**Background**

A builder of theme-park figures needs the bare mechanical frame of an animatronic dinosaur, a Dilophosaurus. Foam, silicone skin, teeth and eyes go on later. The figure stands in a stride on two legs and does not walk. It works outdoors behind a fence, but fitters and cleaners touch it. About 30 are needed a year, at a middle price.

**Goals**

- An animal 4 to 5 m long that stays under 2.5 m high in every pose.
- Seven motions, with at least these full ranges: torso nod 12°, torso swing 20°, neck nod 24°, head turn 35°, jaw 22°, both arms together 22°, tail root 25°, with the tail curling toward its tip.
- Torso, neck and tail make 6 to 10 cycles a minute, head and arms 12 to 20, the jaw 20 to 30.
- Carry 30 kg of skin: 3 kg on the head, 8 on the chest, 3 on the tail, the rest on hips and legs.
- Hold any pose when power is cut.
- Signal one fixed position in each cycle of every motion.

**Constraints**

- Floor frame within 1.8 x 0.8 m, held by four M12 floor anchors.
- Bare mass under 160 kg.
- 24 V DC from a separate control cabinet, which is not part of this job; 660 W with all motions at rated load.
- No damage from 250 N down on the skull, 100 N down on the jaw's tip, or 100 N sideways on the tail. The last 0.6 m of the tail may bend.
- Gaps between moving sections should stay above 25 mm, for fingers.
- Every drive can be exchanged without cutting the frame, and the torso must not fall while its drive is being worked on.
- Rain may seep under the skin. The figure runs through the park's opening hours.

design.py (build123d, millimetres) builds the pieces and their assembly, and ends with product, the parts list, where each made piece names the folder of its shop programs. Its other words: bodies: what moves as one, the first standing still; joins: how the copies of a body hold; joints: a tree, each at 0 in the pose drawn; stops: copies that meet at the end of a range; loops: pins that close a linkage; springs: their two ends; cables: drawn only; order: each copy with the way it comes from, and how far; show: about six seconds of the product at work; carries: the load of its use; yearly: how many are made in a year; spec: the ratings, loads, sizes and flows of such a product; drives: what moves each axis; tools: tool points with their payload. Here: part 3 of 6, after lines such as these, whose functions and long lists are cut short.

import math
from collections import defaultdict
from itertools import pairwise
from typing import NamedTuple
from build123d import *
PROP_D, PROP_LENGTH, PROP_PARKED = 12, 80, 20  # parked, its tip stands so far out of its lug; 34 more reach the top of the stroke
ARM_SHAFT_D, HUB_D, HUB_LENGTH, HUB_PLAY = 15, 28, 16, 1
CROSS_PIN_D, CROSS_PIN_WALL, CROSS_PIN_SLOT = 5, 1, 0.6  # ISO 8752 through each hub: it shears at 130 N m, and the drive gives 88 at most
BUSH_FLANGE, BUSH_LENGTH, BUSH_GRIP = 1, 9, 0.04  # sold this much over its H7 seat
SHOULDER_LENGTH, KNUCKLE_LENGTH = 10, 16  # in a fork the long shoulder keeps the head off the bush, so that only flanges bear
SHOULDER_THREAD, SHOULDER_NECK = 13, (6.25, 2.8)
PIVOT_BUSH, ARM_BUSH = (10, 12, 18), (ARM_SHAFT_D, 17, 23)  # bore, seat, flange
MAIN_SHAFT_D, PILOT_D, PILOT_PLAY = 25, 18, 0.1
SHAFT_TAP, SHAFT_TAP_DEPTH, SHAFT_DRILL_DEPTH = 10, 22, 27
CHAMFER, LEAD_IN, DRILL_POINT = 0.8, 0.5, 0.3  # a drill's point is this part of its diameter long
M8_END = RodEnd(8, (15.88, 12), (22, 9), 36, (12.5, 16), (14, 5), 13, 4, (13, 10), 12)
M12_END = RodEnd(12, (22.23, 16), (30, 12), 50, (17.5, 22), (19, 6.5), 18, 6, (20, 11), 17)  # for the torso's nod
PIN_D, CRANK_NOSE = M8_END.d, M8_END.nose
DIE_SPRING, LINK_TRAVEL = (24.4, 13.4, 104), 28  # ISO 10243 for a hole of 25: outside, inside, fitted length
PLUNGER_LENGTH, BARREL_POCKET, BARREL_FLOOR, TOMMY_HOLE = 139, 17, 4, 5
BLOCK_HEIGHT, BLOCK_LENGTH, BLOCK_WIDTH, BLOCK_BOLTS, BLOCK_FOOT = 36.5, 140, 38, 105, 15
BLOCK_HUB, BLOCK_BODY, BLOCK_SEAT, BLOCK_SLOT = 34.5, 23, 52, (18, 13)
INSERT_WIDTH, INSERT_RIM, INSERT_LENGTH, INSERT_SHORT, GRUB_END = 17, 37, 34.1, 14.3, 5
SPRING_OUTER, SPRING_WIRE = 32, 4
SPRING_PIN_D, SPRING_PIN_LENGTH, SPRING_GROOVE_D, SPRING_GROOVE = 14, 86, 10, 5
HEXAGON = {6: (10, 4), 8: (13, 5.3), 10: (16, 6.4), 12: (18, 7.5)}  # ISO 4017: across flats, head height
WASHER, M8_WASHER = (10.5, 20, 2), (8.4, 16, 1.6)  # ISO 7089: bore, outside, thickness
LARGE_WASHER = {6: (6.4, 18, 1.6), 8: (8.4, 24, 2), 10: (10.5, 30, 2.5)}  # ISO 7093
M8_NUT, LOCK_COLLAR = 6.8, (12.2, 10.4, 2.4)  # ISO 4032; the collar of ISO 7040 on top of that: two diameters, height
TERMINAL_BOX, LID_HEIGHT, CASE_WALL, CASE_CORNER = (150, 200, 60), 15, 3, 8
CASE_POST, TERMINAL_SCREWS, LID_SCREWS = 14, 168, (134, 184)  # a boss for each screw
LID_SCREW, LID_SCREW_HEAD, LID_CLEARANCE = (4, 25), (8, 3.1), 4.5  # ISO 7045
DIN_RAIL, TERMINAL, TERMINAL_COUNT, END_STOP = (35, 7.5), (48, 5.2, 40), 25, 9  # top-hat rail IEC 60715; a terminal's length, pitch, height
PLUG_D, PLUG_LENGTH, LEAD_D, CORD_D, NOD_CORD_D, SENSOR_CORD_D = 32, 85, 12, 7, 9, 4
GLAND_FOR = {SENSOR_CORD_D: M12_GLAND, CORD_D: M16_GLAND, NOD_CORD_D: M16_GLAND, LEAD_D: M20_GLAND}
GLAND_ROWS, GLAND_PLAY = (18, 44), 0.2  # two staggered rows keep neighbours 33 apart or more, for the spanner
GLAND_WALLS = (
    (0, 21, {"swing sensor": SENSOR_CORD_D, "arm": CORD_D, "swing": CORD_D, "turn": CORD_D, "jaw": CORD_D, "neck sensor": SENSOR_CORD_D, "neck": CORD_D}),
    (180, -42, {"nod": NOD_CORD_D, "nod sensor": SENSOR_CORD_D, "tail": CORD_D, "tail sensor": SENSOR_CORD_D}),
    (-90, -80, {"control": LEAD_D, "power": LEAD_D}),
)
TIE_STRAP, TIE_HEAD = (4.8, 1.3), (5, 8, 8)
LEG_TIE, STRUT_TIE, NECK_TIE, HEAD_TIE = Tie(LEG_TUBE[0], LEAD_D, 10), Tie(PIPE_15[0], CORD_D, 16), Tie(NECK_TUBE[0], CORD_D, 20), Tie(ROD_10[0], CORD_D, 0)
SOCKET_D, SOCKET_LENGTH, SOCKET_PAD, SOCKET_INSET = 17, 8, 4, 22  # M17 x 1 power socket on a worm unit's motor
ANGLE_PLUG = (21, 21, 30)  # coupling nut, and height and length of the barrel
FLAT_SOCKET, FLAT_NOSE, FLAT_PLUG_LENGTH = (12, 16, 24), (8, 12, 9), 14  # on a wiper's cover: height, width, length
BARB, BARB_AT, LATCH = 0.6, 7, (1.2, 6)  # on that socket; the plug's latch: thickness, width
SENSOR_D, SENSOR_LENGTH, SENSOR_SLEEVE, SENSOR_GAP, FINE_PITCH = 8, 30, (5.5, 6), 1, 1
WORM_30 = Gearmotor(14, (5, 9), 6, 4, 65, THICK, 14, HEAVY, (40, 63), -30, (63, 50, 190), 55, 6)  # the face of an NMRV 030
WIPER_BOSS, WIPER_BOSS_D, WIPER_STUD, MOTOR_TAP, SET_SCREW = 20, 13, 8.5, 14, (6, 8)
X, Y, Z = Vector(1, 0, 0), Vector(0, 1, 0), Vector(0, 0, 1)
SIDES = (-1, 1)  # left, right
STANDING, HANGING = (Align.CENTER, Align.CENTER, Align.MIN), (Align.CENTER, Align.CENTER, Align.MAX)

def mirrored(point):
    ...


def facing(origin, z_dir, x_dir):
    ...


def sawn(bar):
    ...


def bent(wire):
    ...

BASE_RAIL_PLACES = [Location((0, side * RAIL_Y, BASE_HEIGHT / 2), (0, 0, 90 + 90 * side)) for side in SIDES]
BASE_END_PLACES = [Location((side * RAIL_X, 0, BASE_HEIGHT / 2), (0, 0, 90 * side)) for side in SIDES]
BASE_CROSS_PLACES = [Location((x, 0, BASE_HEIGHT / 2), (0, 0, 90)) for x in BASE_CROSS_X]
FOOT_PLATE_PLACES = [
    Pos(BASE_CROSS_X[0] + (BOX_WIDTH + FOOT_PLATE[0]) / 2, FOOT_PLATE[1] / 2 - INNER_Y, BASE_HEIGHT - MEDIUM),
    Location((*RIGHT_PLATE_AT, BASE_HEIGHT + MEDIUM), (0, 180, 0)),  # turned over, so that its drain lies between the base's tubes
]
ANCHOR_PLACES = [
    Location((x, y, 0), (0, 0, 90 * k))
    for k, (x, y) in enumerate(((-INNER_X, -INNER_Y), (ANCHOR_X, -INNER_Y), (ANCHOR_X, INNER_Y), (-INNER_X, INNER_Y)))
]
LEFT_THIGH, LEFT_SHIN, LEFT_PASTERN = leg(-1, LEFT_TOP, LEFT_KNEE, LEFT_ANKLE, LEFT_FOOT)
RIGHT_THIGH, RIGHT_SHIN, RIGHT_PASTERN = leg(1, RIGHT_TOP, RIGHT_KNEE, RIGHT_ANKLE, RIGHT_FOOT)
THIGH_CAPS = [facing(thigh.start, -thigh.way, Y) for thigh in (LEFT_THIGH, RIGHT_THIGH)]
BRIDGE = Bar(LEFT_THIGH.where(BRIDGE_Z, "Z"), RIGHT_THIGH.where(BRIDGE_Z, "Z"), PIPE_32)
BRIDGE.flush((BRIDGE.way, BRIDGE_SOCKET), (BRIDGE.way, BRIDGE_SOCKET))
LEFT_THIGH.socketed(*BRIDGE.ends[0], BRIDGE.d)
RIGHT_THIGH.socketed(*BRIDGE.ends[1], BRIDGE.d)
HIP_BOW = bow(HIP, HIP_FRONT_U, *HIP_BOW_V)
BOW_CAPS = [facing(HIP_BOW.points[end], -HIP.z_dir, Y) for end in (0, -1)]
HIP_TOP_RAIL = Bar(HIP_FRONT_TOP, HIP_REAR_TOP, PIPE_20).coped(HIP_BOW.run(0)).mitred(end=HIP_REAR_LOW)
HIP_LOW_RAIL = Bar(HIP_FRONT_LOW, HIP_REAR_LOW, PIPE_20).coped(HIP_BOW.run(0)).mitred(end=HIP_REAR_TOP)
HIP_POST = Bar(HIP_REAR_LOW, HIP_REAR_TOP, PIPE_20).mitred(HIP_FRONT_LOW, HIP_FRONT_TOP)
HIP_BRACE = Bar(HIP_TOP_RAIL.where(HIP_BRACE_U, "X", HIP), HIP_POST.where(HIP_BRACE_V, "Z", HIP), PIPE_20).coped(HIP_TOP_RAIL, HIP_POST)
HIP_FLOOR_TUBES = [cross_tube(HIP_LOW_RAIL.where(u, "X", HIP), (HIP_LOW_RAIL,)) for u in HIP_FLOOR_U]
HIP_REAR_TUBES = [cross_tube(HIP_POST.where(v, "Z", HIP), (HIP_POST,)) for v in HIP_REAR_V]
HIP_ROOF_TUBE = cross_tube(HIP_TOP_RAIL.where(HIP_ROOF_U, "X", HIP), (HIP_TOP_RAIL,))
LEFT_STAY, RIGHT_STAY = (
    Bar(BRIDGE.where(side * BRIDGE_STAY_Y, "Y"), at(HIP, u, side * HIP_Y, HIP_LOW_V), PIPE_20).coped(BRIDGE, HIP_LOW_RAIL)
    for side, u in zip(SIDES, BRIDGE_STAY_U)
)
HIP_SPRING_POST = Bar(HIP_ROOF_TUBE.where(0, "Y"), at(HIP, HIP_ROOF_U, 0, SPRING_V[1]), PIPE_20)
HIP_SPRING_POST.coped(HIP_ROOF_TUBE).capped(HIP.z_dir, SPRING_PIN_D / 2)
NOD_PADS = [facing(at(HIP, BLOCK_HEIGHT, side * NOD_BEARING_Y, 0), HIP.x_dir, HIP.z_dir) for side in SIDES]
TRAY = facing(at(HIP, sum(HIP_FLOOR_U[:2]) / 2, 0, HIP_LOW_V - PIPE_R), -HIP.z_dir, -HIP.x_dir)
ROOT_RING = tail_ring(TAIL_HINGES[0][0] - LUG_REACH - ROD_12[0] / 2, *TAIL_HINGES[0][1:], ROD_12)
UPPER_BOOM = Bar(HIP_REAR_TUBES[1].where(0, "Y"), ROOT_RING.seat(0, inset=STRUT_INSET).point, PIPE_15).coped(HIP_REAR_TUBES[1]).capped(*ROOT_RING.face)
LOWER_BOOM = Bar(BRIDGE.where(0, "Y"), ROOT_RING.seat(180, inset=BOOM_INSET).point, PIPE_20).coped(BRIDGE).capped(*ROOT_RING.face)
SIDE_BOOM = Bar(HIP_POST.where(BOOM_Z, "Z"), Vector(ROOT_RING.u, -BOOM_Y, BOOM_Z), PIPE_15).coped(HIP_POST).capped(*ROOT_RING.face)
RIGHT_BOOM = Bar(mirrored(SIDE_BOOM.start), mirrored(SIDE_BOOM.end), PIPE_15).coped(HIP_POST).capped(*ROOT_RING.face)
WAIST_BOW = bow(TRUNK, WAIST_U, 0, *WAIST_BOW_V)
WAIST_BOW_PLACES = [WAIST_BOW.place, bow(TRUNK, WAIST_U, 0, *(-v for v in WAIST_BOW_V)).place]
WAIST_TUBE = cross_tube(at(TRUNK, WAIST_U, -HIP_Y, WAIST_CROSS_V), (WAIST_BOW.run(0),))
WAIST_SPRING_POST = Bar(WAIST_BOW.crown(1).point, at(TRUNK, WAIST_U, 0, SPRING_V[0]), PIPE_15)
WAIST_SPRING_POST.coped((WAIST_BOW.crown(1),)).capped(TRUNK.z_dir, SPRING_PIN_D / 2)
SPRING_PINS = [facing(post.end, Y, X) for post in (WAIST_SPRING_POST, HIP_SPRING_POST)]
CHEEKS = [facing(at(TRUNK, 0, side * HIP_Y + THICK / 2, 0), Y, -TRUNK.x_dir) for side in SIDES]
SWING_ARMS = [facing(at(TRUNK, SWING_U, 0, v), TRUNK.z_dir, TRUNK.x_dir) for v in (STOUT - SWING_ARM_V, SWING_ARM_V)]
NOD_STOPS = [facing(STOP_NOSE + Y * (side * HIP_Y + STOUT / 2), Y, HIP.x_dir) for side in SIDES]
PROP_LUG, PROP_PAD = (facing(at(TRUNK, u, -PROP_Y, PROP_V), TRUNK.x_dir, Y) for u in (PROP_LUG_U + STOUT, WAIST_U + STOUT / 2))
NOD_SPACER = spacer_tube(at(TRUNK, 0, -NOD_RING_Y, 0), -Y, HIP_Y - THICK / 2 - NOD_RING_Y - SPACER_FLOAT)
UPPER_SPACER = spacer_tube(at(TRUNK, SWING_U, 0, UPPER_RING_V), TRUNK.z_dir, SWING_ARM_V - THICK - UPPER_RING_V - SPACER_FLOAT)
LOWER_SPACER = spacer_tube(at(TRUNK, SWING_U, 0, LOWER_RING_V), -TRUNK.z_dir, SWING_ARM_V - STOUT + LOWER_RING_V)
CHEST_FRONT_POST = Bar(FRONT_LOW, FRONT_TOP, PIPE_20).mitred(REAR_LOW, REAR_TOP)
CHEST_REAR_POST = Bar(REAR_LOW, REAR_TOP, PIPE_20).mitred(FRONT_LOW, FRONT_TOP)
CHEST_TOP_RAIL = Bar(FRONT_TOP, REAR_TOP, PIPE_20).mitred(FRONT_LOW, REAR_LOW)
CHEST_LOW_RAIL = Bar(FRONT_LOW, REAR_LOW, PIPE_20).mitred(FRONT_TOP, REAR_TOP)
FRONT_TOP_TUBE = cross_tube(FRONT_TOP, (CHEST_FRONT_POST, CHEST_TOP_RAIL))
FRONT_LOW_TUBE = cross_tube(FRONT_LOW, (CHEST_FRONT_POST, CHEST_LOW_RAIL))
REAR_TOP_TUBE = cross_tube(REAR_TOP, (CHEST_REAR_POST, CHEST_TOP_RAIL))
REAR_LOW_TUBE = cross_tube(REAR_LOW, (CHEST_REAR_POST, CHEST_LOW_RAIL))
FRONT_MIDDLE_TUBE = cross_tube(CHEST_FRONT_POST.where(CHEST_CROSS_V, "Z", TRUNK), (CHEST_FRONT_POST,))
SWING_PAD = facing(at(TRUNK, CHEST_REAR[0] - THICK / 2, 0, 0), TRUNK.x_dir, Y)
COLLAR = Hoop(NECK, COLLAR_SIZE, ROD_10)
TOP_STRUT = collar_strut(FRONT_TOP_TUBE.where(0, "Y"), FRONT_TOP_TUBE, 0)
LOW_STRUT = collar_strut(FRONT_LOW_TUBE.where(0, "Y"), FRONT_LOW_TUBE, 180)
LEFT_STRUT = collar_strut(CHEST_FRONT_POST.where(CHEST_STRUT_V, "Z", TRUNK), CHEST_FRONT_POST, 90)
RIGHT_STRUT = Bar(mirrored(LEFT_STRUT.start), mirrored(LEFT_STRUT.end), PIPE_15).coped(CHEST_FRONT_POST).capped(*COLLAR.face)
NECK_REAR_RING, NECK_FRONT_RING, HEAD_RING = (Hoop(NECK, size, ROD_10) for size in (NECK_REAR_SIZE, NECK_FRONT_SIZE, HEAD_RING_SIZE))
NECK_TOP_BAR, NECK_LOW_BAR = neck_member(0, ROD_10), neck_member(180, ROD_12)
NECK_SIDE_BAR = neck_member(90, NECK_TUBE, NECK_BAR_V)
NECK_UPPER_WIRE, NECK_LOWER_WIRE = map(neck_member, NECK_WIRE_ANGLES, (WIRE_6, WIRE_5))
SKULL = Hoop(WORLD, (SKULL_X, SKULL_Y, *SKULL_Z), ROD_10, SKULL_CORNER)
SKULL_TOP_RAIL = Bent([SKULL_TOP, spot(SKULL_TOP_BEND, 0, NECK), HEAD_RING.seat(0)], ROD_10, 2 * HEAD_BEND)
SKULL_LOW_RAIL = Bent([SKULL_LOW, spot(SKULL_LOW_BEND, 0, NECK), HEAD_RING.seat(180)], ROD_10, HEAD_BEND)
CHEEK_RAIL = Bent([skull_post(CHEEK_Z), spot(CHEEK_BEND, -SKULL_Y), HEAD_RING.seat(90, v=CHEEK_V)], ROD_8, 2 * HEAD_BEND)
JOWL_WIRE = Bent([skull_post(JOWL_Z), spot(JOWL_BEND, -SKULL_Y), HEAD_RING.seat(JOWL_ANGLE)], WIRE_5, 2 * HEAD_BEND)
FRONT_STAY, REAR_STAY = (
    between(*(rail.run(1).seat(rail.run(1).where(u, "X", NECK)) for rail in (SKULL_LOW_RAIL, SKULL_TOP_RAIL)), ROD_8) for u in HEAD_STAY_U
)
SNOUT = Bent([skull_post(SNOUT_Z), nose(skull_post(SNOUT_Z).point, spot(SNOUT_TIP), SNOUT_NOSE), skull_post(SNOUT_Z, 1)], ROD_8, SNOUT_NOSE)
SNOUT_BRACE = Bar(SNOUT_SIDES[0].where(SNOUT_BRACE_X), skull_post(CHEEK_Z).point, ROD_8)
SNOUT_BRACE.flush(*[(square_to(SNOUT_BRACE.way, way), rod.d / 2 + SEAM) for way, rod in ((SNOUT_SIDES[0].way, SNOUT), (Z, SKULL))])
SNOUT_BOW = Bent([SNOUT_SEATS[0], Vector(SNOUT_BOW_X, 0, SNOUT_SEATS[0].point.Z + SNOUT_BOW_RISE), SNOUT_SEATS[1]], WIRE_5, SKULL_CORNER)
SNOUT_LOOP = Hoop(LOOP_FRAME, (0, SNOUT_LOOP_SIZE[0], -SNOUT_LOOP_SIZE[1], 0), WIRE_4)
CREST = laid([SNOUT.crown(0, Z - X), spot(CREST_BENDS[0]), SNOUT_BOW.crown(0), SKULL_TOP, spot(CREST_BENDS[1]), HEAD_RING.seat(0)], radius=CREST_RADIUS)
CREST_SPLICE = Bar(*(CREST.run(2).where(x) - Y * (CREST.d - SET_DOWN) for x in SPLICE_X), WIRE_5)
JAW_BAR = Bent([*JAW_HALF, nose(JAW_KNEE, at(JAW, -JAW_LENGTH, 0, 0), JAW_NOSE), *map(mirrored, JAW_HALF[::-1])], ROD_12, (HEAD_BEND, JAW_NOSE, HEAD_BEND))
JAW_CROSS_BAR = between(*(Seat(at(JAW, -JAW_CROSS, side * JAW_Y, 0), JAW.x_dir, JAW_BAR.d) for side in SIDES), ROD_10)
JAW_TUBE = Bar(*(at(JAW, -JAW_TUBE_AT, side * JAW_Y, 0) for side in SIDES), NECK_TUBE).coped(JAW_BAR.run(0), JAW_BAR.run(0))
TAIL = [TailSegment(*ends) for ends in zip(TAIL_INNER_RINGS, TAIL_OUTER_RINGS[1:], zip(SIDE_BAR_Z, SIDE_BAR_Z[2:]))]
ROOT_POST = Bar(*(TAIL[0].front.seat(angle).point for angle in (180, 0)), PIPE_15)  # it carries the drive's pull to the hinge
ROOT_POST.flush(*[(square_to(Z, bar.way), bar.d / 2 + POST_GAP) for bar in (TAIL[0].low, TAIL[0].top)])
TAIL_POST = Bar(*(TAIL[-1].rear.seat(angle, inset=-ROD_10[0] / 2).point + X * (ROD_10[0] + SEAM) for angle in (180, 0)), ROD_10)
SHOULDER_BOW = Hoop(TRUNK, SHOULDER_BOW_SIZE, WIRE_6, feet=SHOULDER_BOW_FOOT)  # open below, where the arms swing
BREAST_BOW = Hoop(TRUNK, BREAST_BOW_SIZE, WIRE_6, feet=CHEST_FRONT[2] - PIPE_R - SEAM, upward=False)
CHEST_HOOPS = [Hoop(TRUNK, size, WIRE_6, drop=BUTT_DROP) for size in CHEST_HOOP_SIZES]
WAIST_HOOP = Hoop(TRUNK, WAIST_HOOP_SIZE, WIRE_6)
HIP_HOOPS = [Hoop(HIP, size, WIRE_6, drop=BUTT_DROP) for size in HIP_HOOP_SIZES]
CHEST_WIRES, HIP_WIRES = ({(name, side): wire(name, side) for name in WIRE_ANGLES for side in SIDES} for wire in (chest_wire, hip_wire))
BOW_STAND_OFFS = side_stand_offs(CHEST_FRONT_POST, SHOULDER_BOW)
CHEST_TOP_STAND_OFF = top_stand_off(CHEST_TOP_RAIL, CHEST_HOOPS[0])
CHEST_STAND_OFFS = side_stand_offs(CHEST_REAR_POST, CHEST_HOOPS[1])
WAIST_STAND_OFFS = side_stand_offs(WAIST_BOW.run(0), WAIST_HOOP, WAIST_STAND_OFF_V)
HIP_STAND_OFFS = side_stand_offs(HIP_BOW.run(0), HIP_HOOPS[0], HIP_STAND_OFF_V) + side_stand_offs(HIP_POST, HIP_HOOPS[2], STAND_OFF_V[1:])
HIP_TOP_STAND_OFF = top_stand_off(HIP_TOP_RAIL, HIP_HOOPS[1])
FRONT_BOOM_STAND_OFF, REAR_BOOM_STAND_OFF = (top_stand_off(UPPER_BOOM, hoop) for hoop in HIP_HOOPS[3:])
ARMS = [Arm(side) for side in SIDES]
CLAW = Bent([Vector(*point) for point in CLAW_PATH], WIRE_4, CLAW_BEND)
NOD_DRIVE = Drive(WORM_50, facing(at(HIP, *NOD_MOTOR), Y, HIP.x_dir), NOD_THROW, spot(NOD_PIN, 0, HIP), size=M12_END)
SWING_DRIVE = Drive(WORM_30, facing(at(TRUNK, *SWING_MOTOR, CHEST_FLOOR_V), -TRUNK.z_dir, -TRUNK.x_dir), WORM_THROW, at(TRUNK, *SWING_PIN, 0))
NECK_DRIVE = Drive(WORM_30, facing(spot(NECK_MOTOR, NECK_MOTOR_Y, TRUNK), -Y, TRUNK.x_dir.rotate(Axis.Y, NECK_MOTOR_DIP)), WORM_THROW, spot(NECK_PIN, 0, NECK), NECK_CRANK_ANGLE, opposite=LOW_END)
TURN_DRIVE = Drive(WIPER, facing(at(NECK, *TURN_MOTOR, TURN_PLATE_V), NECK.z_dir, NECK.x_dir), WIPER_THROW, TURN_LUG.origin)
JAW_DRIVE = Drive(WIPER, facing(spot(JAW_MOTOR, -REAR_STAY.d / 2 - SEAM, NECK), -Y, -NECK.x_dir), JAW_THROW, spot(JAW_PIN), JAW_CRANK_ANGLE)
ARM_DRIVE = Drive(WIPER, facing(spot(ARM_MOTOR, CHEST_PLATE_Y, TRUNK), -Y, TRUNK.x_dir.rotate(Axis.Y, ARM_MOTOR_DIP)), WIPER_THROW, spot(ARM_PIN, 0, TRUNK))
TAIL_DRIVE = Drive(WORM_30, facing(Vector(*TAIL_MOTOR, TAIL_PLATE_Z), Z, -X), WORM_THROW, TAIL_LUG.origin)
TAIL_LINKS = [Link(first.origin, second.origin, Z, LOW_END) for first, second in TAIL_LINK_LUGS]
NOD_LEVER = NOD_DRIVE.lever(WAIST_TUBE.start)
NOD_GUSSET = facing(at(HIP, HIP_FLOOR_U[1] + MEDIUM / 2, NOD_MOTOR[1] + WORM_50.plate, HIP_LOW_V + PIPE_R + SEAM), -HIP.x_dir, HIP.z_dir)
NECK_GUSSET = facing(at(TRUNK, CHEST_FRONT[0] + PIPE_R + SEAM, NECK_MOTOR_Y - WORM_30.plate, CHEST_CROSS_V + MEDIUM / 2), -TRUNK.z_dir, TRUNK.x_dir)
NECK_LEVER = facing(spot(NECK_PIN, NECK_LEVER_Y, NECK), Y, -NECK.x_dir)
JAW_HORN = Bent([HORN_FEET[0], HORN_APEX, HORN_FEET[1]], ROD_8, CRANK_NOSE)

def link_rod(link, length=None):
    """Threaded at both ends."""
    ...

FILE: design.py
# ---------------------------------------------------------------- Bought: bearings, rod ends, springs


def make_pillow_block():
    """Foot on z = 0, shaft along y; with the insert's outer ring and seals."""
    with BuildPart() as block:
        with BuildSketch():
            RectangleRounded(BLOCK_LENGTH, BLOCK_WIDTH, 0.3 * BLOCK_WIDTH)
        extrude(amount=BLOCK_FOOT)
        with BuildSketch(Plane.XZ):
            with Locations((0, BLOCK_HEIGHT)):
                Circle(BLOCK_HUB)
            Polygon((-BLOCK_HUB - 4, BLOCK_FOOT / 2), (BLOCK_HUB + 4, BLOCK_FOOT / 2), (BLOCK_HUB, BLOCK_HEIGHT), (-BLOCK_HUB, BLOCK_HEIGHT), align=None)
        extrude(amount=BLOCK_BODY / 2, both=True)
        with Locations(Location((0, 0, BLOCK_HEIGHT), (0, 40, 0))):
            Cylinder(3, BLOCK_HUB + 7, align=STANDING)  # grease nipple
        with Locations(Location((0, 0, BLOCK_HEIGHT), (90, 0, 0))):
            Cylinder(INSERT_RIM / 2 + 0.05, BLOCK_WIDTH, mode=Mode.SUBTRACT)
            with Locations(*[(0, 0, side * (INSERT_WIDTH + BLOCK_WIDTH) / 2) for side in SIDES]):
                Cylinder(BLOCK_SEAT / 2 - 2, BLOCK_WIDTH, mode=Mode.SUBTRACT)  # the insert lies deep
        with BuildSketch():
            with GridLocations(BLOCK_BOLTS, 0, 2, 1):
                SlotOverall(*BLOCK_SLOT)
        extrude(amount=BLOCK_FOOT, mode=Mode.SUBTRACT)
    return block.part


def make_pillow_block_ring():
    """The inner ring along z, its long end up."""
    with BuildPart() as ring:
        with Locations((0, 0, -INSERT_SHORT)):
            Cylinder(INSERT_RIM / 2, INSERT_LENGTH, align=STANDING)
        Hole(MAIN_SHAFT_D / 2)
        with Locations(Location((0, 0, INSERT_LENGTH - INSERT_SHORT - GRUB_END), (0, 90, 0))):
            Cylinder(SET_SCREW[0] / 2, INSERT_RIM, align=STANDING, mode=Mode.SUBTRACT)  # tapped M6
    return ring.part


def flanged_bush(bore, seat, flange):
    """The flange stands on z = 0, the body hangs below."""
    with BuildPart() as bush:
        Cylinder(flange / 2, BUSH_FLANGE, align=STANDING)
        Cylinder((seat + BUSH_GRIP) / 2, BUSH_LENGTH - BUSH_FLANGE, align=HANGING)
        Hole(bore / 2)
        rims = bush.edges().filter_by(GeomType.CIRCLE).group_by(Axis.Z)
        chamfer(rims[0] + rims[-1], 0.3)
    return bush.part


def make_pivot_bush():
    return flanged_bush(*PIVOT_BUSH)


def make_arm_bush():
    return flanged_bush(*ARM_BUSH)


def rod_end(size):
    """The ball's centre is the origin and its bore lies along y; the shank points down."""
    (eye, width), ball = size.eye, size.ball[0]
    with BuildPart() as body:
        Cylinder(eye / 2, width, rotation=(90, 0, 0))
        fillet(body.edges().filter_by(GeomType.CIRCLE), 0.15 * width)
        with Locations((0, 0, -size.reach)):
            Cylinder(size.shank[0] / 2, size.reach - (ball + eye) / 4, align=STANDING)
        with BuildSketch(Plane.XY.offset(-size.reach)):
            RegularPolygon(size.hexagon[0] / 2, 6, major_radius=False)
        extrude(amount=size.hexagon[1])
        with Locations((0, 0, -size.reach)):
            Cylinder(size.d / 2, size.shank[1], align=STANDING, mode=Mode.SUBTRACT)  # tapped
        with Locations(*[Location((0, side * width / 2, 0), (90, 0, 0)) for side in SIDES]):
            Cylinder(0.35 * ball + 0.15 * eye, 0.1 * width, mode=Mode.SUBTRACT)  # the race lies a little below the eye's faces
        Sphere(ball / 2 + 0.03, mode=Mode.SUBTRACT)
    return body.part


def rod_end_ball(size):
    d, width = size.ball
    with BuildPart() as ball:
        Sphere(d / 2)
        Box(d, width, d, mode=Mode.INTERSECT)
        Cylinder(size.d / 2, width, rotation=(90, 0, 0), mode=Mode.SUBTRACT)
    return ball.part


def make_rod_end():
    return rod_end(M8_END)


def make_rod_end_ball():
    return rod_end_ball(M8_END)


def make_nod_rod_end():
    return rod_end(M12_END)


def make_nod_rod_end_ball():
    return rod_end_ball(M12_END)


SPRING_SPAN = (SPRING_PINS[1].origin - SPRING_PINS[0].origin).length


def make_balance_spring():
    r = (SPRING_OUTER - SPRING_WIRE) / 2
    centre = SPRING_SPAN / 2 + (SPRING_GROOVE_D + SPRING_WIRE) / 2 - r  # of a hook
    with BuildPart() as spring:
        with BuildSketch(Plane.YZ):
            Circle(SPRING_OUTER / 2)
            Circle(SPRING_OUTER / 2 - SPRING_WIRE - 0.4, mode=Mode.SUBTRACT)
        extrude(amount=centre - 3, both=True)
        for end in SIDES:
            with BuildLine() as hook:
                CenterArc((end * centre, 0), r - 0.05, 90 + end * 20, -end * 160)
            with BuildSketch(Plane(hook.line @ 0, z_dir=hook.line % 0)):
                Circle(SPRING_WIRE / 2 - 0.1)
            sweep(path=hook.line)
    return spring.part


def make_die_spring():
    outside, inside, length = DIE_SPRING
    return flat_ring(inside, outside, length)


# ---------------------------------------------------------------- Bought: electrics and fasteners


def gland_seats():
    """For each cable: its diameter, and its gland's seat on the box's wall, z outward."""
    seats = {}
    for angle, pitch, cables in GLAND_WALLS:
        out, wall = X.rotate(Axis.Z, angle), TERMINAL_BOX[angle % 180 != 0] / 2
        for k, (name, d) in enumerate(cables.items()):
            depth = TERMINAL_BOX[2] / 2 if d == LEAD_D else GLAND_ROWS[k % 2]
            seats[name] = d, facing(out * wall + Z.cross(out) * (pitch * (k - (len(cables) - 1) / 2)) + Z * depth, out, Z.cross(out))
    return seats


def case_room(start):
    """The inside of the box and its lid, with a boss in each corner."""
    with BuildSketch(Plane.XY.offset(start)) as room:
        RectangleRounded(TERMINAL_BOX[0] - 2 * CASE_WALL, TERMINAL_BOX[1] - 2 * CASE_WALL, CASE_CORNER - CASE_WALL)
        with GridLocations(*LID_SCREWS, 2, 2):
            Circle(CASE_POST / 2, mode=Mode.SUBTRACT)
    return room.sketch


def make_terminal_box():
    """It comes with its rail, terminals and glands fitted."""
    (length, pitch, height), rail_top = TERMINAL, CASE_WALL + DIN_RAIL[1]
    row = TERMINAL_COUNT * pitch + 2 * END_STOP
    with BuildPart() as box:
        with BuildSketch():
            RectangleRounded(*TERMINAL_BOX[:2], CASE_CORNER)
        extrude(amount=TERMINAL_BOX[2])
        extrude(case_room(CASE_WALL), amount=TERMINAL_BOX[2], mode=Mode.SUBTRACT)
        with Locations((0, 0, TERMINAL_BOX[2])), GridLocations(*LID_SCREWS, 2, 2):
            Hole(LID_SCREW[0] / 2, MOTOR_TAP)  # M4 inserts
        with GridLocations(0, TERMINAL_SCREWS, 1, 2):
            Cylinder(CASE_POST / 2, MOTOR_TAP + CASE_WALL, align=STANDING)
            Hole(3, MOTOR_TAP)  # blind M6 inserts
        Box(DIN_RAIL[0], row, rail_top, align=STANDING)
        with Locations((0, 0, rail_top)):
            Box(length, row, height, align=STANDING)
        with Locations((0, 0, rail_top + height)), GridLocations(0, pitch, 1, TERMINAL_COUNT + 1):
            Box(length, pitch / 10, height / 4, align=HANGING, mode=Mode.SUBTRACT)  # between the terminals
        for d, seat in gland_seats().values():
            gland = GLAND_FOR[d]
            for plane, (across, thickness) in ((seat, gland.hexagon), (seat.offset(-CASE_WALL - gland.nut[1]), gland.nut)):
                with BuildSketch(plane):
                    RegularPolygon(across / 2, 6, major_radius=False)
                extrude(amount=thickness)
            with Locations(seat):
                Cylinder(gland.hexagon[0] / 2 - 0.5, gland.height, align=STANDING)
                Cylinder((d + GLAND_PLAY) / 2, 2 * gland.height, mode=Mode.SUBTRACT)
    return box.part


def make_terminal_lid():
    with BuildPart() as lid:
        with BuildSketch():
            RectangleRounded(*TERMINAL_BOX[:2], CASE_CORNER)
        extrude(amount=LID_HEIGHT)
        chamfer(lid.edges().group_by(Axis.Z)[-1], 1)
        extrude(case_room(0), amount=LID_HEIGHT - CASE_WALL, mode=Mode.SUBTRACT)
        with GridLocations(*LID_SCREWS, 2, 2):
            Hole(LID_CLEARANCE / 2)
    return lid.part


def make_lid_screw():
    (d, length), (head, height) = LID_SCREW, LID_SCREW_HEAD
    with BuildPart() as screw:
        Cylinder(head / 2, height, align=STANDING)
        fillet(screw.edges().group_by(Axis.Z)[-1], height / 2)
        Cylinder(d / 2, length, align=HANGING)
        with Locations((0, 0, height)), PolarLocations(0, 2, angular_range=180):
            Box(d, 1, height / 2, align=HANGING, mode=Mode.SUBTRACT)  # cross recess
    return screw.part


def round_plug():
    """Along z from the cable's entry: gland, grip, coupling ring and keyed nose."""
    r = PLUG_D / 2
    with BuildPart() as plug:
        with BuildSketch(Plane.XZ):
            Polygon((0, 0), (8, 0), (10, 18), (r - 3, 24), (r - 2, 58), (r, 58), (r, 76), (r - 5, 76), (r - 5, PLUG_LENGTH), (0, PLUG_LENGTH), align=None)
        revolve(axis=Axis.Z)
        with Locations((r - 5, 0, PLUG_LENGTH)):
            Box(3, 3, 9, align=HANGING)
    return plug.part


def make_power_plug():
    return round_plug()


def make_control_plug():
    return round_plug()


def make_motor_plug():
    """Angled: its coupling nut screws onto the socket along z, and its barrel is turned the way of the cord, x."""
    nut, height, length = ANGLE_PLUG
    with BuildPart() as plug:
        Cylinder(nut / 2, SOCKET_LENGTH + 3, align=STANDING)
        Cylinder(SOCKET_D / 2 + 0.5, height + SOCKET_D / 2 + 1, align=STANDING)
        chamfer(plug.edges().group_by(Axis.Z)[-1], 2)
        with Locations(Location((0, 0, height), (0, 90, 0))):
            Cylinder(SOCKET_D / 2 - 0.5, length - 8, align=STANDING)
            Cylinder(NOD_CORD_D / 2 + 2, length, align=STANDING)  # gland
        Cylinder(SOCKET_D / 2, SOCKET_LENGTH + 1, align=STANDING, mode=Mode.SUBTRACT)  # M17 x 1
    return plug.part

def make_wiper_plug():
    """Its nose goes into the socket under z = 0, and its latch drops behind the socket's barb."""
    (height, width, _), rise = FLAT_SOCKET, FLAT_SOCKET[0] / 2 + BARB + 0.2
    hook, top = -BARB_AT - 0.1, rise + LATCH[0]
    with BuildPart() as plug:
        Box(height - 1, width, FLAT_PLUG_LENGTH, align=STANDING)
        Box(*[size - 0.2 for size in FLAT_NOSE], align=HANGING)
        with BuildSketch(Plane.XZ):
            Polygon((0, FLAT_PLUG_LENGTH), (0, 10), (rise, 10), (rise, hook), (rise - BARB - 0.1, hook), (rise, hook - 3), (top, hook - 3), (top, FLAT_PLUG_LENGTH), align=None)
        extrude(amount=LATCH[1] / 2, both=True)
    return plug.part


def make_park_sensor():
    """Its sensing face is z = 0."""
    with BuildPart() as sensor:
        Cylinder(SENSOR_D / 2, SENSOR_LENGTH, align=STANDING)  # M8 x 1
        chamfer(sensor.edges().filter_by(GeomType.CIRCLE), LEAD_IN)
        Cylinder(SENSOR_SLEEVE[0] / 2, SENSOR_LENGTH + SENSOR_SLEEVE[1], align=STANDING)
    return sensor.part


def cable_tie(size):
    """Drawn round a bar on z, with the cables at +x."""
    width, thickness = TIE_STRAP
    with BuildPart() as tie:
        for spare, mode in ((thickness, Mode.ADD), (0, Mode.SUBTRACT)):
            bar, cable = size.bar / 2 + spare, size.cable / 2 + spare
            lean = size.angle + math.degrees(math.acos((bar - cable) / size.rise))
            out, centre = X.rotate(Axis.Z, lean), X.rotate(Axis.Z, size.angle) * size.rise
            points = out * bar, centre + out * cable, centre + (out + X).normalized() * cable, centre + X * cable
            with BuildSketch():
                with BuildLine():
                    ThreePointArc(mirrored(points[0]), (-bar, 0), points[0])
                    if size.angle:
                        Line(points[3], mirrored(points[3]))
                    for half in (points, [*map(mirrored, points)]):
                        Line(*half[:2])
                        ThreePointArc(*half[1:])
                make_face()
            extrude(amount=width / 2, both=True, mode=mode)
        with Locations((-size.bar / 2 - thickness / 2, 0, 0)):
            Box(*TIE_HEAD, align=(Align.MAX, Align.CENTER, Align.CENTER))  # ratchet head
    return tie.part


def make_cable_tie():
    return cable_tie(LEG_TIE)


def make_strut_tie():
    return cable_tie(STRUT_TIE)


def make_neck_tie():
    return cable_tie(NECK_TIE)


def make_head_tie():
    return cable_tie(HEAD_TIE)


def hexagon_bolt(size, length):
    with BuildPart() as bolt:
        with BuildSketch():
            RegularPolygon(HEXAGON[size][0] / 2, 6, major_radius=False)
        extrude(amount=HEXAGON[size][1])
        Cylinder(size / 2, length, align=HANGING)
        chamfer(bolt.edges().group_by(Axis.Z)[0], 0.6)
    return bolt.part


def hexagon_nut(size, height):
    with BuildPart() as nut:
        with BuildSketch():
            RegularPolygon(HEXAGON[size][0] / 2, 6, major_radius=False)
        extrude(amount=height)
        Hole(size / 2)
    return nut.part


def make_bolt_m6():
    return hexagon_bolt(6, 16)


def make_bolt_m8():
    return hexagon_bolt(8, 20)


def make_bolt_m10():
    return hexagon_bolt(10, 30)


def make_rod_bolt():
    return hexagon_bolt(PIN_D, 30)


def make_link_bolt():
    return hexagon_bolt(PIN_D, 25)


def make_nod_rod_bolt():
    return hexagon_bolt(M12_END.d, 40)


def make_end_bolt():
    return hexagon_bolt(SHAFT_TAP, 20)


def make_crank_bolt():
    return make_bolt_m6()


def make_prop_screw():
    return hexagon_bolt(PROP_D, PROP_LENGTH)


def make_prop_nut():
    return make_nod_jam_nut()


def make_plunger_nut():
    return hexagon_nut(PIN_D, M8_NUT)


def make_lock_nut():
    with BuildPart() as nut:
        with BuildSketch():
            RegularPolygon(HEXAGON[PIN_D][0] / 2, 6, major_radius=False)
        extrude(amount=M8_NUT)
        with Locations((0, 0, M8_NUT)):
            Cone(LOCK_COLLAR[0] / 2, LOCK_COLLAR[1] / 2, LOCK_COLLAR[2], align=STANDING)
        Hole(PIN_D / 2)
    return nut.part


def make_crank_nut():
    return make_lock_nut()


def make_jam_nut():
    return hexagon_nut(PIN_D, M8_END.jam_nut)


def make_nod_jam_nut():
    return hexagon_nut(M12_END.d, M12_END.jam_nut)


def make_pivot_nut():
    return make_jam_nut()


def make_sensor_nut():
    return make_jam_nut()


def flat_ring(bore, outside, thickness):
    with BuildPart() as ring:
        Cylinder(outside / 2, thickness, align=STANDING)
        Hole(bore / 2)
    return ring.part


def make_washer():
    return flat_ring(*WASHER)


def make_link_washer():
    return flat_ring(*M8_WASHER)


def make_cone_washer():
    return flat_ring(*M8_WASHER)


def make_plunger_washer():
    return flat_ring(*LARGE_WASHER[PIN_D])


def make_end_washer():
    return flat_ring(*LARGE_WASHER[SHAFT_TAP])


def make_crank_washer():
    return flat_ring(*LARGE_WASHER[WORM_30.end_bolt])


def make_cross_pin():
    with BuildPart() as pin:
        Cylinder(CROSS_PIN_D / 2, HUB_D, align=HANGING)
        chamfer(pin.edges().filter_by(GeomType.CIRCLE), LEAD_IN)
        Hole(CROSS_PIN_D / 2 - CROSS_PIN_WALL)
        Box(CROSS_PIN_D, CROSS_PIN_SLOT, HUB_D, align=(Align.MIN, Align.CENTER, Align.MAX), mode=Mode.SUBTRACT)
    return pin.part


def make_set_screw():
    with BuildPart() as screw:
        Cylinder(SET_SCREW[0] / 2, SET_SCREW[1], align=HANGING)
        chamfer(screw.edges().group_by(Axis.Z)[0], 0.6)
        with BuildSketch():
            RegularPolygon(1.5, 6, major_radius=False)
        extrude(amount=-3, mode=Mode.SUBTRACT)
    return screw.part


def shoulder_screw(length):
    """ISO 7379, size 10: the shoulder stands on z = 0, the M8 thread hangs below."""
    shoulder, head = (PIVOT_BUSH[0] - 0.03, length), (16, 7)
    with BuildPart() as screw:
        with Locations((0, 0, shoulder[1])):
            Cylinder(head[0] / 2, head[1], align=STANDING)
        chamfer(screw.edges().group_by(Axis.Z)[-1], 0.6)
        Cylinder(shoulder[0] / 2, shoulder[1], align=STANDING)
        Cylinder(SHOULDER_NECK[0] / 2, SHOULDER_NECK[1], align=HANGING)
        with Locations((0, 0, -SHOULDER_NECK[1])):
            Cylinder(PIN_D / 2, SHOULDER_THREAD - SHOULDER_NECK[1], align=HANGING)
        chamfer(screw.edges().group_by(Axis.Z)[0], 0.75)
        with BuildSketch(Plane.XY.offset(shoulder[1] + head[1])):
            RegularPolygon(2.5, 6, major_radius=False)
        extrude(amount=-4.2, mode=Mode.SUBTRACT)
    return screw.part


def make_shoulder_screw():
    return shoulder_screw(SHOULDER_LENGTH)


def make_knuckle_screw():
    return shoulder_screw(KNUCKLE_LENGTH)


# ---------------------------------------------------------------- Pieces of sawn and bent stock: base and legs


def make_bridge():
    return sawn(BRIDGE)


def make_left_thigh():
    return sawn(LEFT_THIGH)


def make_left_shin():
    return sawn(LEFT_SHIN)


def make_left_foot():
    return sawn(LEFT_PASTERN)


def make_right_thigh():
    return sawn(RIGHT_THIGH)


def make_right_shin():
    return sawn(RIGHT_SHIN)


def make_right_foot():
    return sawn(RIGHT_PASTERN)


def make_left_stay():
    return sawn(LEFT_STAY)


def make_right_stay():
    return sawn(RIGHT_STAY)


# ---------------------------------------------------------------- Pieces of sawn and bent stock: hip and tail boom


def make_hip_bow():
    return bent(HIP_BOW)


def make_hip_low_rail():
    return sawn(HIP_LOW_RAIL)


def make_hip_top_rail():
    return sawn(HIP_TOP_RAIL)


def make_hip_post():
    return sawn(HIP_POST)


def make_hip_brace():
    return sawn(HIP_BRACE)


def make_cross_tube():
    return sawn(HIP_ROOF_TUBE)


def make_hip_spring_post():
    return sawn(HIP_SPRING_POST)


def make_lower_boom():
    return sawn(LOWER_BOOM)


def make_upper_boom():
    return sawn(UPPER_BOOM)


def make_left_boom():
    return sawn(SIDE_BOOM)


def make_right_boom():
    return sawn(RIGHT_BOOM)


def make_root_ring():
    return bent(ROOT_RING)


# ---------------------------------------------------------------- Pieces of sawn and bent stock: hip cage


def make_hip_stand_off():
    return sawn(HIP_STAND_OFFS[0])


def make_hip_top_stand_off():
    return sawn(HIP_TOP_STAND_OFF)


def make_front_boom_stand_off():
    return sawn(FRONT_BOOM_STAND_OFF)


def make_rear_boom_stand_off():
    return sawn(REAR_BOOM_STAND_OFF)


def make_hip_hoop_1():
    return bent(HIP_HOOPS[0])


def make_hip_hoop_2():
    return bent(HIP_HOOPS[1])


def make_hip_hoop_3():
    return bent(HIP_HOOPS[2])


def make_hip_hoop_4():
    return bent(HIP_HOOPS[3])


def make_hip_hoop_5():
    return bent(HIP_HOOPS[4])


def make_hip_back_wire():
    return bent(HIP_WIRES["back", -1])


def make_hip_belly_wire():
    return bent(HIP_WIRES["belly", -1])


def make_hip_left_upper_wire():
    return bent(HIP_WIRES["upper", -1])


def make_hip_right_upper_wire():
    return bent(HIP_WIRES["upper", 1])


def make_hip_left_shoulder_wire():
    return bent(HIP_WIRES["shoulder", -1])


def make_hip_right_shoulder_wire():
    return bent(HIP_WIRES["shoulder", 1])


def make_hip_left_side_wire():
    return bent(HIP_WIRES["side", -1])


def make_hip_right_side_wire():
    return bent(HIP_WIRES["side", 1])


def make_hip_left_flank_wire():
    return bent(HIP_WIRES["flank", -1])


def make_hip_right_flank_wire():
    return bent(HIP_WIRES["flank", 1])


def make_hip_left_lower_wire():
    return bent(HIP_WIRES["lower", -1])


def make_hip_right_lower_wire():
    return bent(HIP_WIRES["lower", 1])


# ---------------------------------------------------------------- Pieces of sawn and bent stock: waist


def make_waist_bow():
    return bent(WAIST_BOW)


def make_waist_spring_post():
    return sawn(WAIST_SPRING_POST)


def make_nod_spacer():
    return sawn(NOD_SPACER)


def make_upper_swing_spacer():
    return sawn(UPPER_SPACER)


def make_lower_swing_spacer():
    return sawn(LOWER_SPACER)


def make_waist_stand_off():
    return sawn(WAIST_STAND_OFFS[0])


def make_waist_hoop():
    return bent(WAIST_HOOP)


# ---------------------------------------------------------------- Pieces of sawn and bent stock: chest


def make_chest_front_post():
    return sawn(CHEST_FRONT_POST)


def make_chest_rear_post():
    return sawn(CHEST_REAR_POST)


def make_chest_top_rail():
    return sawn(CHEST_TOP_RAIL)


def make_chest_low_rail():
    return sawn(CHEST_LOW_RAIL)


def make_chest_front_top_tube():
    return sawn(FRONT_TOP_TUBE)


def make_chest_front_middle_tube():
    return sawn(FRONT_MIDDLE_TUBE)


def make_chest_front_low_tube():
    return sawn(FRONT_LOW_TUBE)


def make_chest_rear_top_tube():
    return sawn(REAR_TOP_TUBE)


def make_chest_rear_low_tube():
    return sawn(REAR_LOW_TUBE)


def make_top_strut():
    return sawn(TOP_STRUT)


def make_low_strut():
    return sawn(LOW_STRUT)


def make_left_strut():
    return sawn(LEFT_STRUT)


def make_right_strut():
    return sawn(RIGHT_STRUT)


def make_collar():
    return bent(COLLAR)


# ---------------------------------------------------------------- Pieces of sawn and bent stock: chest cage


def make_bow_stand_off():
    return sawn(BOW_STAND_OFFS[0])


def make_chest_top_stand_off():
    return sawn(CHEST_TOP_STAND_OFF)


def make_chest_stand_off():
    return sawn(CHEST_STAND_OFFS[0])


def make_shoulder_bow():
    return bent(SHOULDER_BOW)


def make_breast_bow():
    return bent(BREAST_BOW)


def make_chest_hoop_1():
    return bent(CHEST_HOOPS[0])


def make_chest_hoop_2():
    return bent(CHEST_HOOPS[1])


def make_chest_back_wire():
    return bent(CHEST_WIRES["back", -1])


def make_chest_belly_wire():
    return bent(CHEST_WIRES["belly", -1])


def make_chest_left_upper_wire():
    return bent(CHEST_WIRES["upper", -1])


def make_chest_right_upper_wire():
    return bent(CHEST_WIRES["upper", 1])


def make_chest_left_shoulder_wire():
    return bent(CHEST_WIRES["shoulder", -1])


def make_chest_right_shoulder_wire():
    return bent(CHEST_WIRES["shoulder", 1])


def make_chest_left_side_wire():
    return bent(CHEST_WIRES["side", -1])


def make_chest_right_side_wire():
    return bent(CHEST_WIRES["side", 1])


def make_chest_left_flank_wire():
    return bent(CHEST_WIRES["flank", -1])


def make_chest_right_flank_wire():
    return bent(CHEST_WIRES["flank", 1])


def make_chest_left_lower_wire():
    return bent(CHEST_WIRES["lower", -1])


def make_chest_right_lower_wire():
    return bent(CHEST_WIRES["lower", 1])


# ---------------------------------------------------------------- Pieces of sawn and bent stock: neck


def make_neck_rear_ring():
    return bent(NECK_REAR_RING)


def make_neck_side_bar():
    return sawn(NECK_SIDE_BAR)


def make_neck_top_bar():
    return sawn(NECK_TOP_BAR)


def make_neck_low_bar():
    return sawn(NECK_LOW_BAR)


def make_neck_front_ring():
    return bent(NECK_FRONT_RING)


def make_neck_upper_wire():
    return sawn(NECK_UPPER_WIRE)


def make_neck_lower_wire():
    return sawn(NECK_LOWER_WIRE)


# ---------------------------------------------------------------- Pieces of sawn and bent stock: head and jaw


def make_head_ring():
    return bent(HEAD_RING)


def make_skull_top_rail():
    return bent(SKULL_TOP_RAIL)


def make_skull_low_rail():
    return bent(SKULL_LOW_RAIL)


def make_skull_frame():
    return bent(SKULL)


def make_head_front_stay():
    return sawn(FRONT_STAY)


def make_head_rear_stay():
    return sawn(REAR_STAY)


def make_cheek_rail():
    return bent(CHEEK_RAIL)


def make_jowl_wire():
    return bent(JOWL_WIRE)


def make_snout():
    return bent(SNOUT)


def make_snout_brace():
    return sawn(SNOUT_BRACE)


def make_snout_bow():
    return bent(SNOUT_BOW)


def make_snout_loop():
    return bent(SNOUT_LOOP)


def make_crest_wire():
    return bent(CREST)


def make_crest_splice():
    return sawn(CREST_SPLICE)


def make_jaw_bar():
    return bent(JAW_BAR)


def make_jaw_cross_bar():
    return sawn(JAW_CROSS_BAR)


def make_jaw_tube():
    return sawn(JAW_TUBE)


def make_jaw_horn():
    return bent(JAW_HORN)


# ---------------------------------------------------------------- Pieces of sawn and bent stock: arms


def make_upper_arm():
    return sawn(ARMS[0].upper)


def make_guide_bar():
    return sawn(ARMS[0].guide)


def make_left_forearm():
    return sawn(ARMS[0].forearm)


def make_right_forearm():
    return sawn(ARMS[1].forearm)


def make_claw():
    return bent(CLAW)


# ---------------------------------------------------------------- Pieces of sawn and bent stock: tail


def make_tail_1_front_ring():
    return bent(TAIL[0].front)


def make_tail_1_top_bar():
    return sawn(TAIL[0].top)


def make_tail_1_low_bar():
    return sawn(TAIL[0].low)


def make_tail_1_hoop():
    return bent(TAIL[0].hoop)


def make_tail_1_rear_ring():
    return bent(TAIL[0].rear)


def make_tail_1_side_bar():
    return sawn(TAIL[0].side)


def make_tail_1_rising_bar():
    return sawn(TAIL[0].rising)


def make_tail_1_falling_bar():
    return sawn(TAIL[0].falling)


def make_tail_1_upper_wire():
    return bent(TAIL[0].upper)


def make_tail_1_lower_wire():
    return bent(TAIL[0].lower)


def make_tail_2_front_ring():
    return bent(TAIL[1].front)


def make_tail_2_top_bar():
    return sawn(TAIL[1].top)


def make_tail_2_low_bar():
    return sawn(TAIL[1].low)


def make_tail_2_hoop():
    return bent(TAIL[1].hoop)


def make_tail_2_rear_ring():
    return bent(TAIL[1].rear)


def make_tail_2_side_bar():
    return sawn(TAIL[1].side)


def make_tail_2_rising_bar():
    return sawn(TAIL[1].rising)


def make_tail_2_falling_bar():
    return sawn(TAIL[1].falling)


def make_tail_2_upper_wire():
    return bent(TAIL[1].upper)


def make_tail_2_lower_wire():
    return bent(TAIL[1].lower)


def make_tail_3_front_ring():
    return bent(TAIL[2].front)


def make_tail_3_top_bar():
    return sawn(TAIL[2].top)


def make_tail_3_low_bar():
    return sawn(TAIL[2].low)


def make_tail_3_hoop():
    return bent(TAIL[2].hoop)


def make_tail_3_rear_ring():
    return bent(TAIL[2].rear)


def make_tail_3_side_bar():
    return sawn(TAIL[2].side)


def make_tail_3_upper_wire():
    return bent(TAIL[2].upper)


def make_tail_3_lower_wire():
    return bent(TAIL[2].lower)


def make_tail_4_front_ring():
    return bent(TAIL[3].front)


def make_tail_4_top_bar():
    return sawn(TAIL[3].top)


def make_tail_4_low_bar():
    return sawn(TAIL[3].low)


def make_tail_4_hoop():
    return bent(TAIL[3].hoop)


def make_tail_4_rear_ring():
    return bent(TAIL[3].rear)


def make_tail_4_side_bar():
    return sawn(TAIL[3].side)


def make_tail_4_upper_wire():
    return bent(TAIL[3].upper)


def make_tail_4_lower_wire():
    return bent(TAIL[3].lower)


def make_root_post():
    return sawn(ROOT_POST)


def make_tail_post():
    return sawn(TAIL_POST)


# ---------------------------------------------------------------- Pieces: link rods


def make_nod_rod():
    return link_rod(NOD_DRIVE.link)


def make_swing_rod():
    return link_rod(SWING_DRIVE.link)


def make_neck_rod():
    return link_rod(NECK_DRIVE.link)


def make_turn_rod():
    return link_rod(TURN_DRIVE.link)


def make_jaw_rod():
    return link_rod(JAW_DRIVE.link)


def make_arm_rod():
    return link_rod(ARM_DRIVE.link)


def make_tail_rod():
    return link_rod(TAIL_DRIVE.link, PLUNGER_LENGTH)


def make_tail_1_rod():
    return link_rod(TAIL_LINKS[0])


def make_tail_2_rod():
    return link_rod(TAIL_LINKS[1])


def make_tail_3_rod():
    return link_rod(TAIL_LINKS[2])


# ---------------------------------------------------------------- Where each copy goes, and on which body

PLACES, BODIES = defaultdict(list), defaultdict(list, frame=[])
JOINS, JOINTS, LOOPS, DRIVES = [], [], [], []
MOUTHS = {}  # where each cord ends: body, and plane with z outward


def add(piece, body, *places):
    """Notes copies of a piece on a body, and gives the name of the last."""
    for place in places:
        PLACES[piece].append(place.location if isinstance(place, Plane) else place)
        BODIES[body].append(f"{piece}-{len(PLACES[piece])}")
    return BODIES[body][-1]


def pairs(bars):
    return [place for bar in bars for place in bar.pair]


# Base and legs
add("Base rail", "frame", *BASE_RAIL_PLACES)
add("Base end", "frame", *BASE_END_PLACES)
add("Base cross member", "frame", *BASE_CROSS_PLACES)
add("Anchor tab", "frame", *ANCHOR_PLACES)
add("Foot plate", "frame", *FOOT_PLATE_PLACES)
add("Bridge", "frame", BRIDGE.place)
add("Left thigh", "frame", LEFT_THIGH.place)
add("Left shin", "frame", LEFT_SHIN.place)
add("Left foot", "frame", LEFT_PASTERN.place)
add("Right thigh", "frame", RIGHT_THIGH.place)
add("Right shin", "frame", RIGHT_SHIN.place)
add("Right foot", "frame", RIGHT_PASTERN.place)
add("Thigh cap", "frame", *THIGH_CAPS)
add("Left stay", "frame", LEFT_STAY.place)
add("Right stay", "frame", RIGHT_STAY.place)

# Hip and tail boom
add("Hip bow", "frame", HIP_BOW.place)
add("Pipe cap", "frame", *BOW_CAPS)
add("Hip low rail", "frame", *HIP_LOW_RAIL.pair)
add("Hip top rail", "frame", *HIP_TOP_RAIL.pair)
add("Hip post", "frame", *HIP_POST.pair)
add("Hip brace", "frame", *HIP_BRACE.pair)
add("Cross tube", "frame", *[tube.place for tube in (*HIP_FLOOR_TUBES, *HIP_REAR_TUBES, HIP_ROOF_TUBE)])
add("Hip spring post", "frame", HIP_SPRING_POST.place)
add("Spring pin", "frame", SPRING_PINS[1])
add("Nod pad", "frame", *NOD_PADS)
add("Nod stop", "frame", *NOD_STOPS)
add("Prop lug", "frame", PROP_LUG)
add("Nod motor plate", "frame", NOD_DRIVE.plane)
add("Gusset", "frame", NOD_GUSSET)
add("Terminal tray", "frame", TRAY)
add("Lower boom", "frame", LOWER_BOOM.place)
add("Upper boom", "frame", UPPER_BOOM.place)
add("Left boom", "frame", SIDE_BOOM.place)
add("Right boom", "frame", RIGHT_BOOM.place)
add("Boom cap", "frame", HIP_SPRING_POST.cap, LOWER_BOOM.cap)
add("Strut cap", "frame", UPPER_BOOM.cap, SIDE_BOOM.cap, RIGHT_BOOM.cap)
add("Root ring", "frame", ROOT_RING.place)
add("Tail motor plate", "frame", TAIL_DRIVE.plane)

# Hip cage
add("Hip stand off", "frame", *pairs(HIP_STAND_OFFS))
add("Hip top stand off", "frame", *HIP_TOP_STAND_OFF.pair)
add("Front boom stand off", "frame", FRONT_BOOM_STAND_OFF.place)
add("Rear boom stand off", "frame", REAR_BOOM_STAND_OFF.place)
add("Hip hoop 1", "frame", HIP_HOOPS[0].place)
add("Hip hoop 2", "frame", HIP_HOOPS[1].place)
add("Hip hoop 3", "frame", HIP_HOOPS[2].place)
add("Hip hoop 4", "frame", HIP_HOOPS[3].place)
add("Hip hoop 5", "frame", HIP_HOOPS[4].place)
add("Hip back wire", "frame", HIP_WIRES["back", -1].place)
add("Hip belly wire", "frame", HIP_WIRES["belly", -1].place)
add("Hip left upper wire", "frame", HIP_WIRES["upper", -1].place)
add("Hip right upper wire", "frame", HIP_WIRES["upper", 1].place)
add("Hip left shoulder wire", "frame", HIP_WIRES["shoulder", -1].place)
add("Hip right shoulder wire", "frame", HIP_WIRES["shoulder", 1].place)
add("Hip left side wire", "frame", HIP_WIRES["side", -1].place)
add("Hip right side wire", "frame", HIP_WIRES["side", 1].place)
add("Hip left flank wire", "frame", HIP_WIRES["flank", -1].place)
add("Hip right flank wire", "frame", HIP_WIRES["flank", 1].place)
add("Hip left lower wire", "frame", HIP_WIRES["lower", -1].place)
add("Hip right lower wire", "frame", HIP_WIRES["lower", 1].place)

# Waist
add("Waist bow", "waist", *WAIST_BOW_PLACES)
add("Cross tube", "waist", WAIST_TUBE.place)
add("Nod lever", "waist", NOD_LEVER)
add("Nod seat cheek", "waist", CHEEKS[0])
add("Nod cheek", "waist", CHEEKS[1])
add("Lower swing arm", "waist", SWING_ARMS[0])
add("Upper swing arm", "waist", SWING_ARMS[1])
add("Prop pad", "waist", PROP_PAD)
add("Waist spring post", "waist", WAIST_SPRING_POST.place)
add("Strut cap", "waist", WAIST_SPRING_POST.cap)
add("Spring pin", "waist", SPRING_PINS[0])
add("Waist stand off", "waist", *pairs(WAIST_STAND_OFFS))
add("Waist hoop", "waist", WAIST_HOOP.place)

# Chest
add("Chest front post", "chest", *CHEST_FRONT_POST.pair)
add("Chest rear post", "chest", *CHEST_REAR_POST.pair)
add("Chest top rail", "chest", *CHEST_TOP_RAIL.pair)

add("Chest low rail", "chest", *CHEST_LOW_RAIL.pair)
add("Chest front top tube", "chest", FRONT_TOP_TUBE.place)
add("Chest front middle tube", "chest", FRONT_MIDDLE_TUBE.place)
add("Chest front low tube", "chest", FRONT_LOW_TUBE.place)
add("Chest rear top tube", "chest", REAR_TOP_TUBE.place)
add("Chest rear low tube", "chest", REAR_LOW_TUBE.place)
add("Swing pad", "chest", SWING_PAD)
add("Swing motor plate", "chest", SWING_DRIVE.plane)
add("Neck motor plate", "chest", NECK_DRIVE.plane)
add("Gusset", "chest", NECK_GUSSET)
add("Chest plate", "chest", ARM_DRIVE.plane)
add("Top strut", "chest", TOP_STRUT.place)
add("Low strut", "chest", LOW_STRUT.place)
add("Left strut", "chest", LEFT_STRUT.place)
add("Right strut", "chest", RIGHT_STRUT.place)
add("Strut cap", "chest", *[strut.cap for strut in (TOP_STRUT, LOW_STRUT, LEFT_STRUT, RIGHT_STRUT)])
add("Collar", "chest", COLLAR.place)

# Chest cage
add("Bow stand off", "chest", *pairs(BOW_STAND_OFFS))
add("Chest top stand off", "chest", *CHEST_TOP_STAND_OFF.pair)
add("Chest stand off", "chest", *pairs(CHEST_STAND_OFFS))
add("Shoulder bow", "chest", SHOULDER_BOW.place)
add("Breast bow", "chest", BREAST_BOW.place)
add("Chest hoop 1", "chest", CHEST_HOOPS[0].place)
add("Chest hoop 2", "chest", CHEST_HOOPS[1].place)
add("Chest back wire", "chest", CHEST_WIRES["back", -1].place)
add("Chest belly wire", "chest", CHEST_WIRES["belly", -1].place)
add("Chest left upper wire", "chest", CHEST_WIRES["upper", -1].place)
add("Chest right upper wire", "chest", CHEST_WIRES["upper", 1].place)
add("Chest left shoulder wire", "chest", CHEST_WIRES["shoulder", -1].place)
add("Chest right shoulder wire", "chest", CHEST_WIRES["shoulder", 1].place)
add("Chest left side wire", "chest", CHEST_WIRES["side", -1].place)
add("Chest right side wire", "chest", CHEST_WIRES["side", 1].place)
add("Chest left flank wire", "chest", CHEST_WIRES["flank", -1].place)
add("Chest right flank wire", "chest", CHEST_WIRES["flank", 1].place)
add("Chest left lower wire", "chest", CHEST_WIRES["lower", -1].place)
add("Chest right lower wire", "chest", CHEST_WIRES["lower", 1].place)

# Neck
add("Neck rear ring", "neck", NECK_REAR_RING.place)
add("Neck side bar", "neck", *NECK_SIDE_BAR.pair)
add("Neck top bar", "neck", NECK_TOP_BAR.place)
add("Neck low bar", "neck", NECK_LOW_BAR.place)
add("Neck front ring", "neck", NECK_FRONT_RING.place)
add("Turn motor plate", "neck", TURN_DRIVE.plane)
add("Neck lever", "neck", NECK_LEVER)
add("Neck upper wire", "neck", *NECK_UPPER_WIRE.pair)
add("Neck lower wire", "neck", *NECK_LOWER_WIRE.pair)

# Head and jaw
add("Head ring", "head", HEAD_RING.place)
add("Skull top rail", "head", SKULL_TOP_RAIL.place)
add("Skull low rail", "head", SKULL_LOW_RAIL.place)
add("Skull frame", "head", SKULL.place)
add("Head front stay", "head", FRONT_STAY.place)
add("Head rear stay", "head", REAR_STAY.place)
add("Jaw motor plate", "head", JAW_DRIVE.plane)
add("Cheek rail", "head", *CHEEK_RAIL.pair)
add("Jowl wire", "head", *JOWL_WIRE.pair)
add("Snout", "head", SNOUT.place)
add("Snout brace", "head", *SNOUT_BRACE.pair)
add("Snout bow", "head", SNOUT_BOW.place)
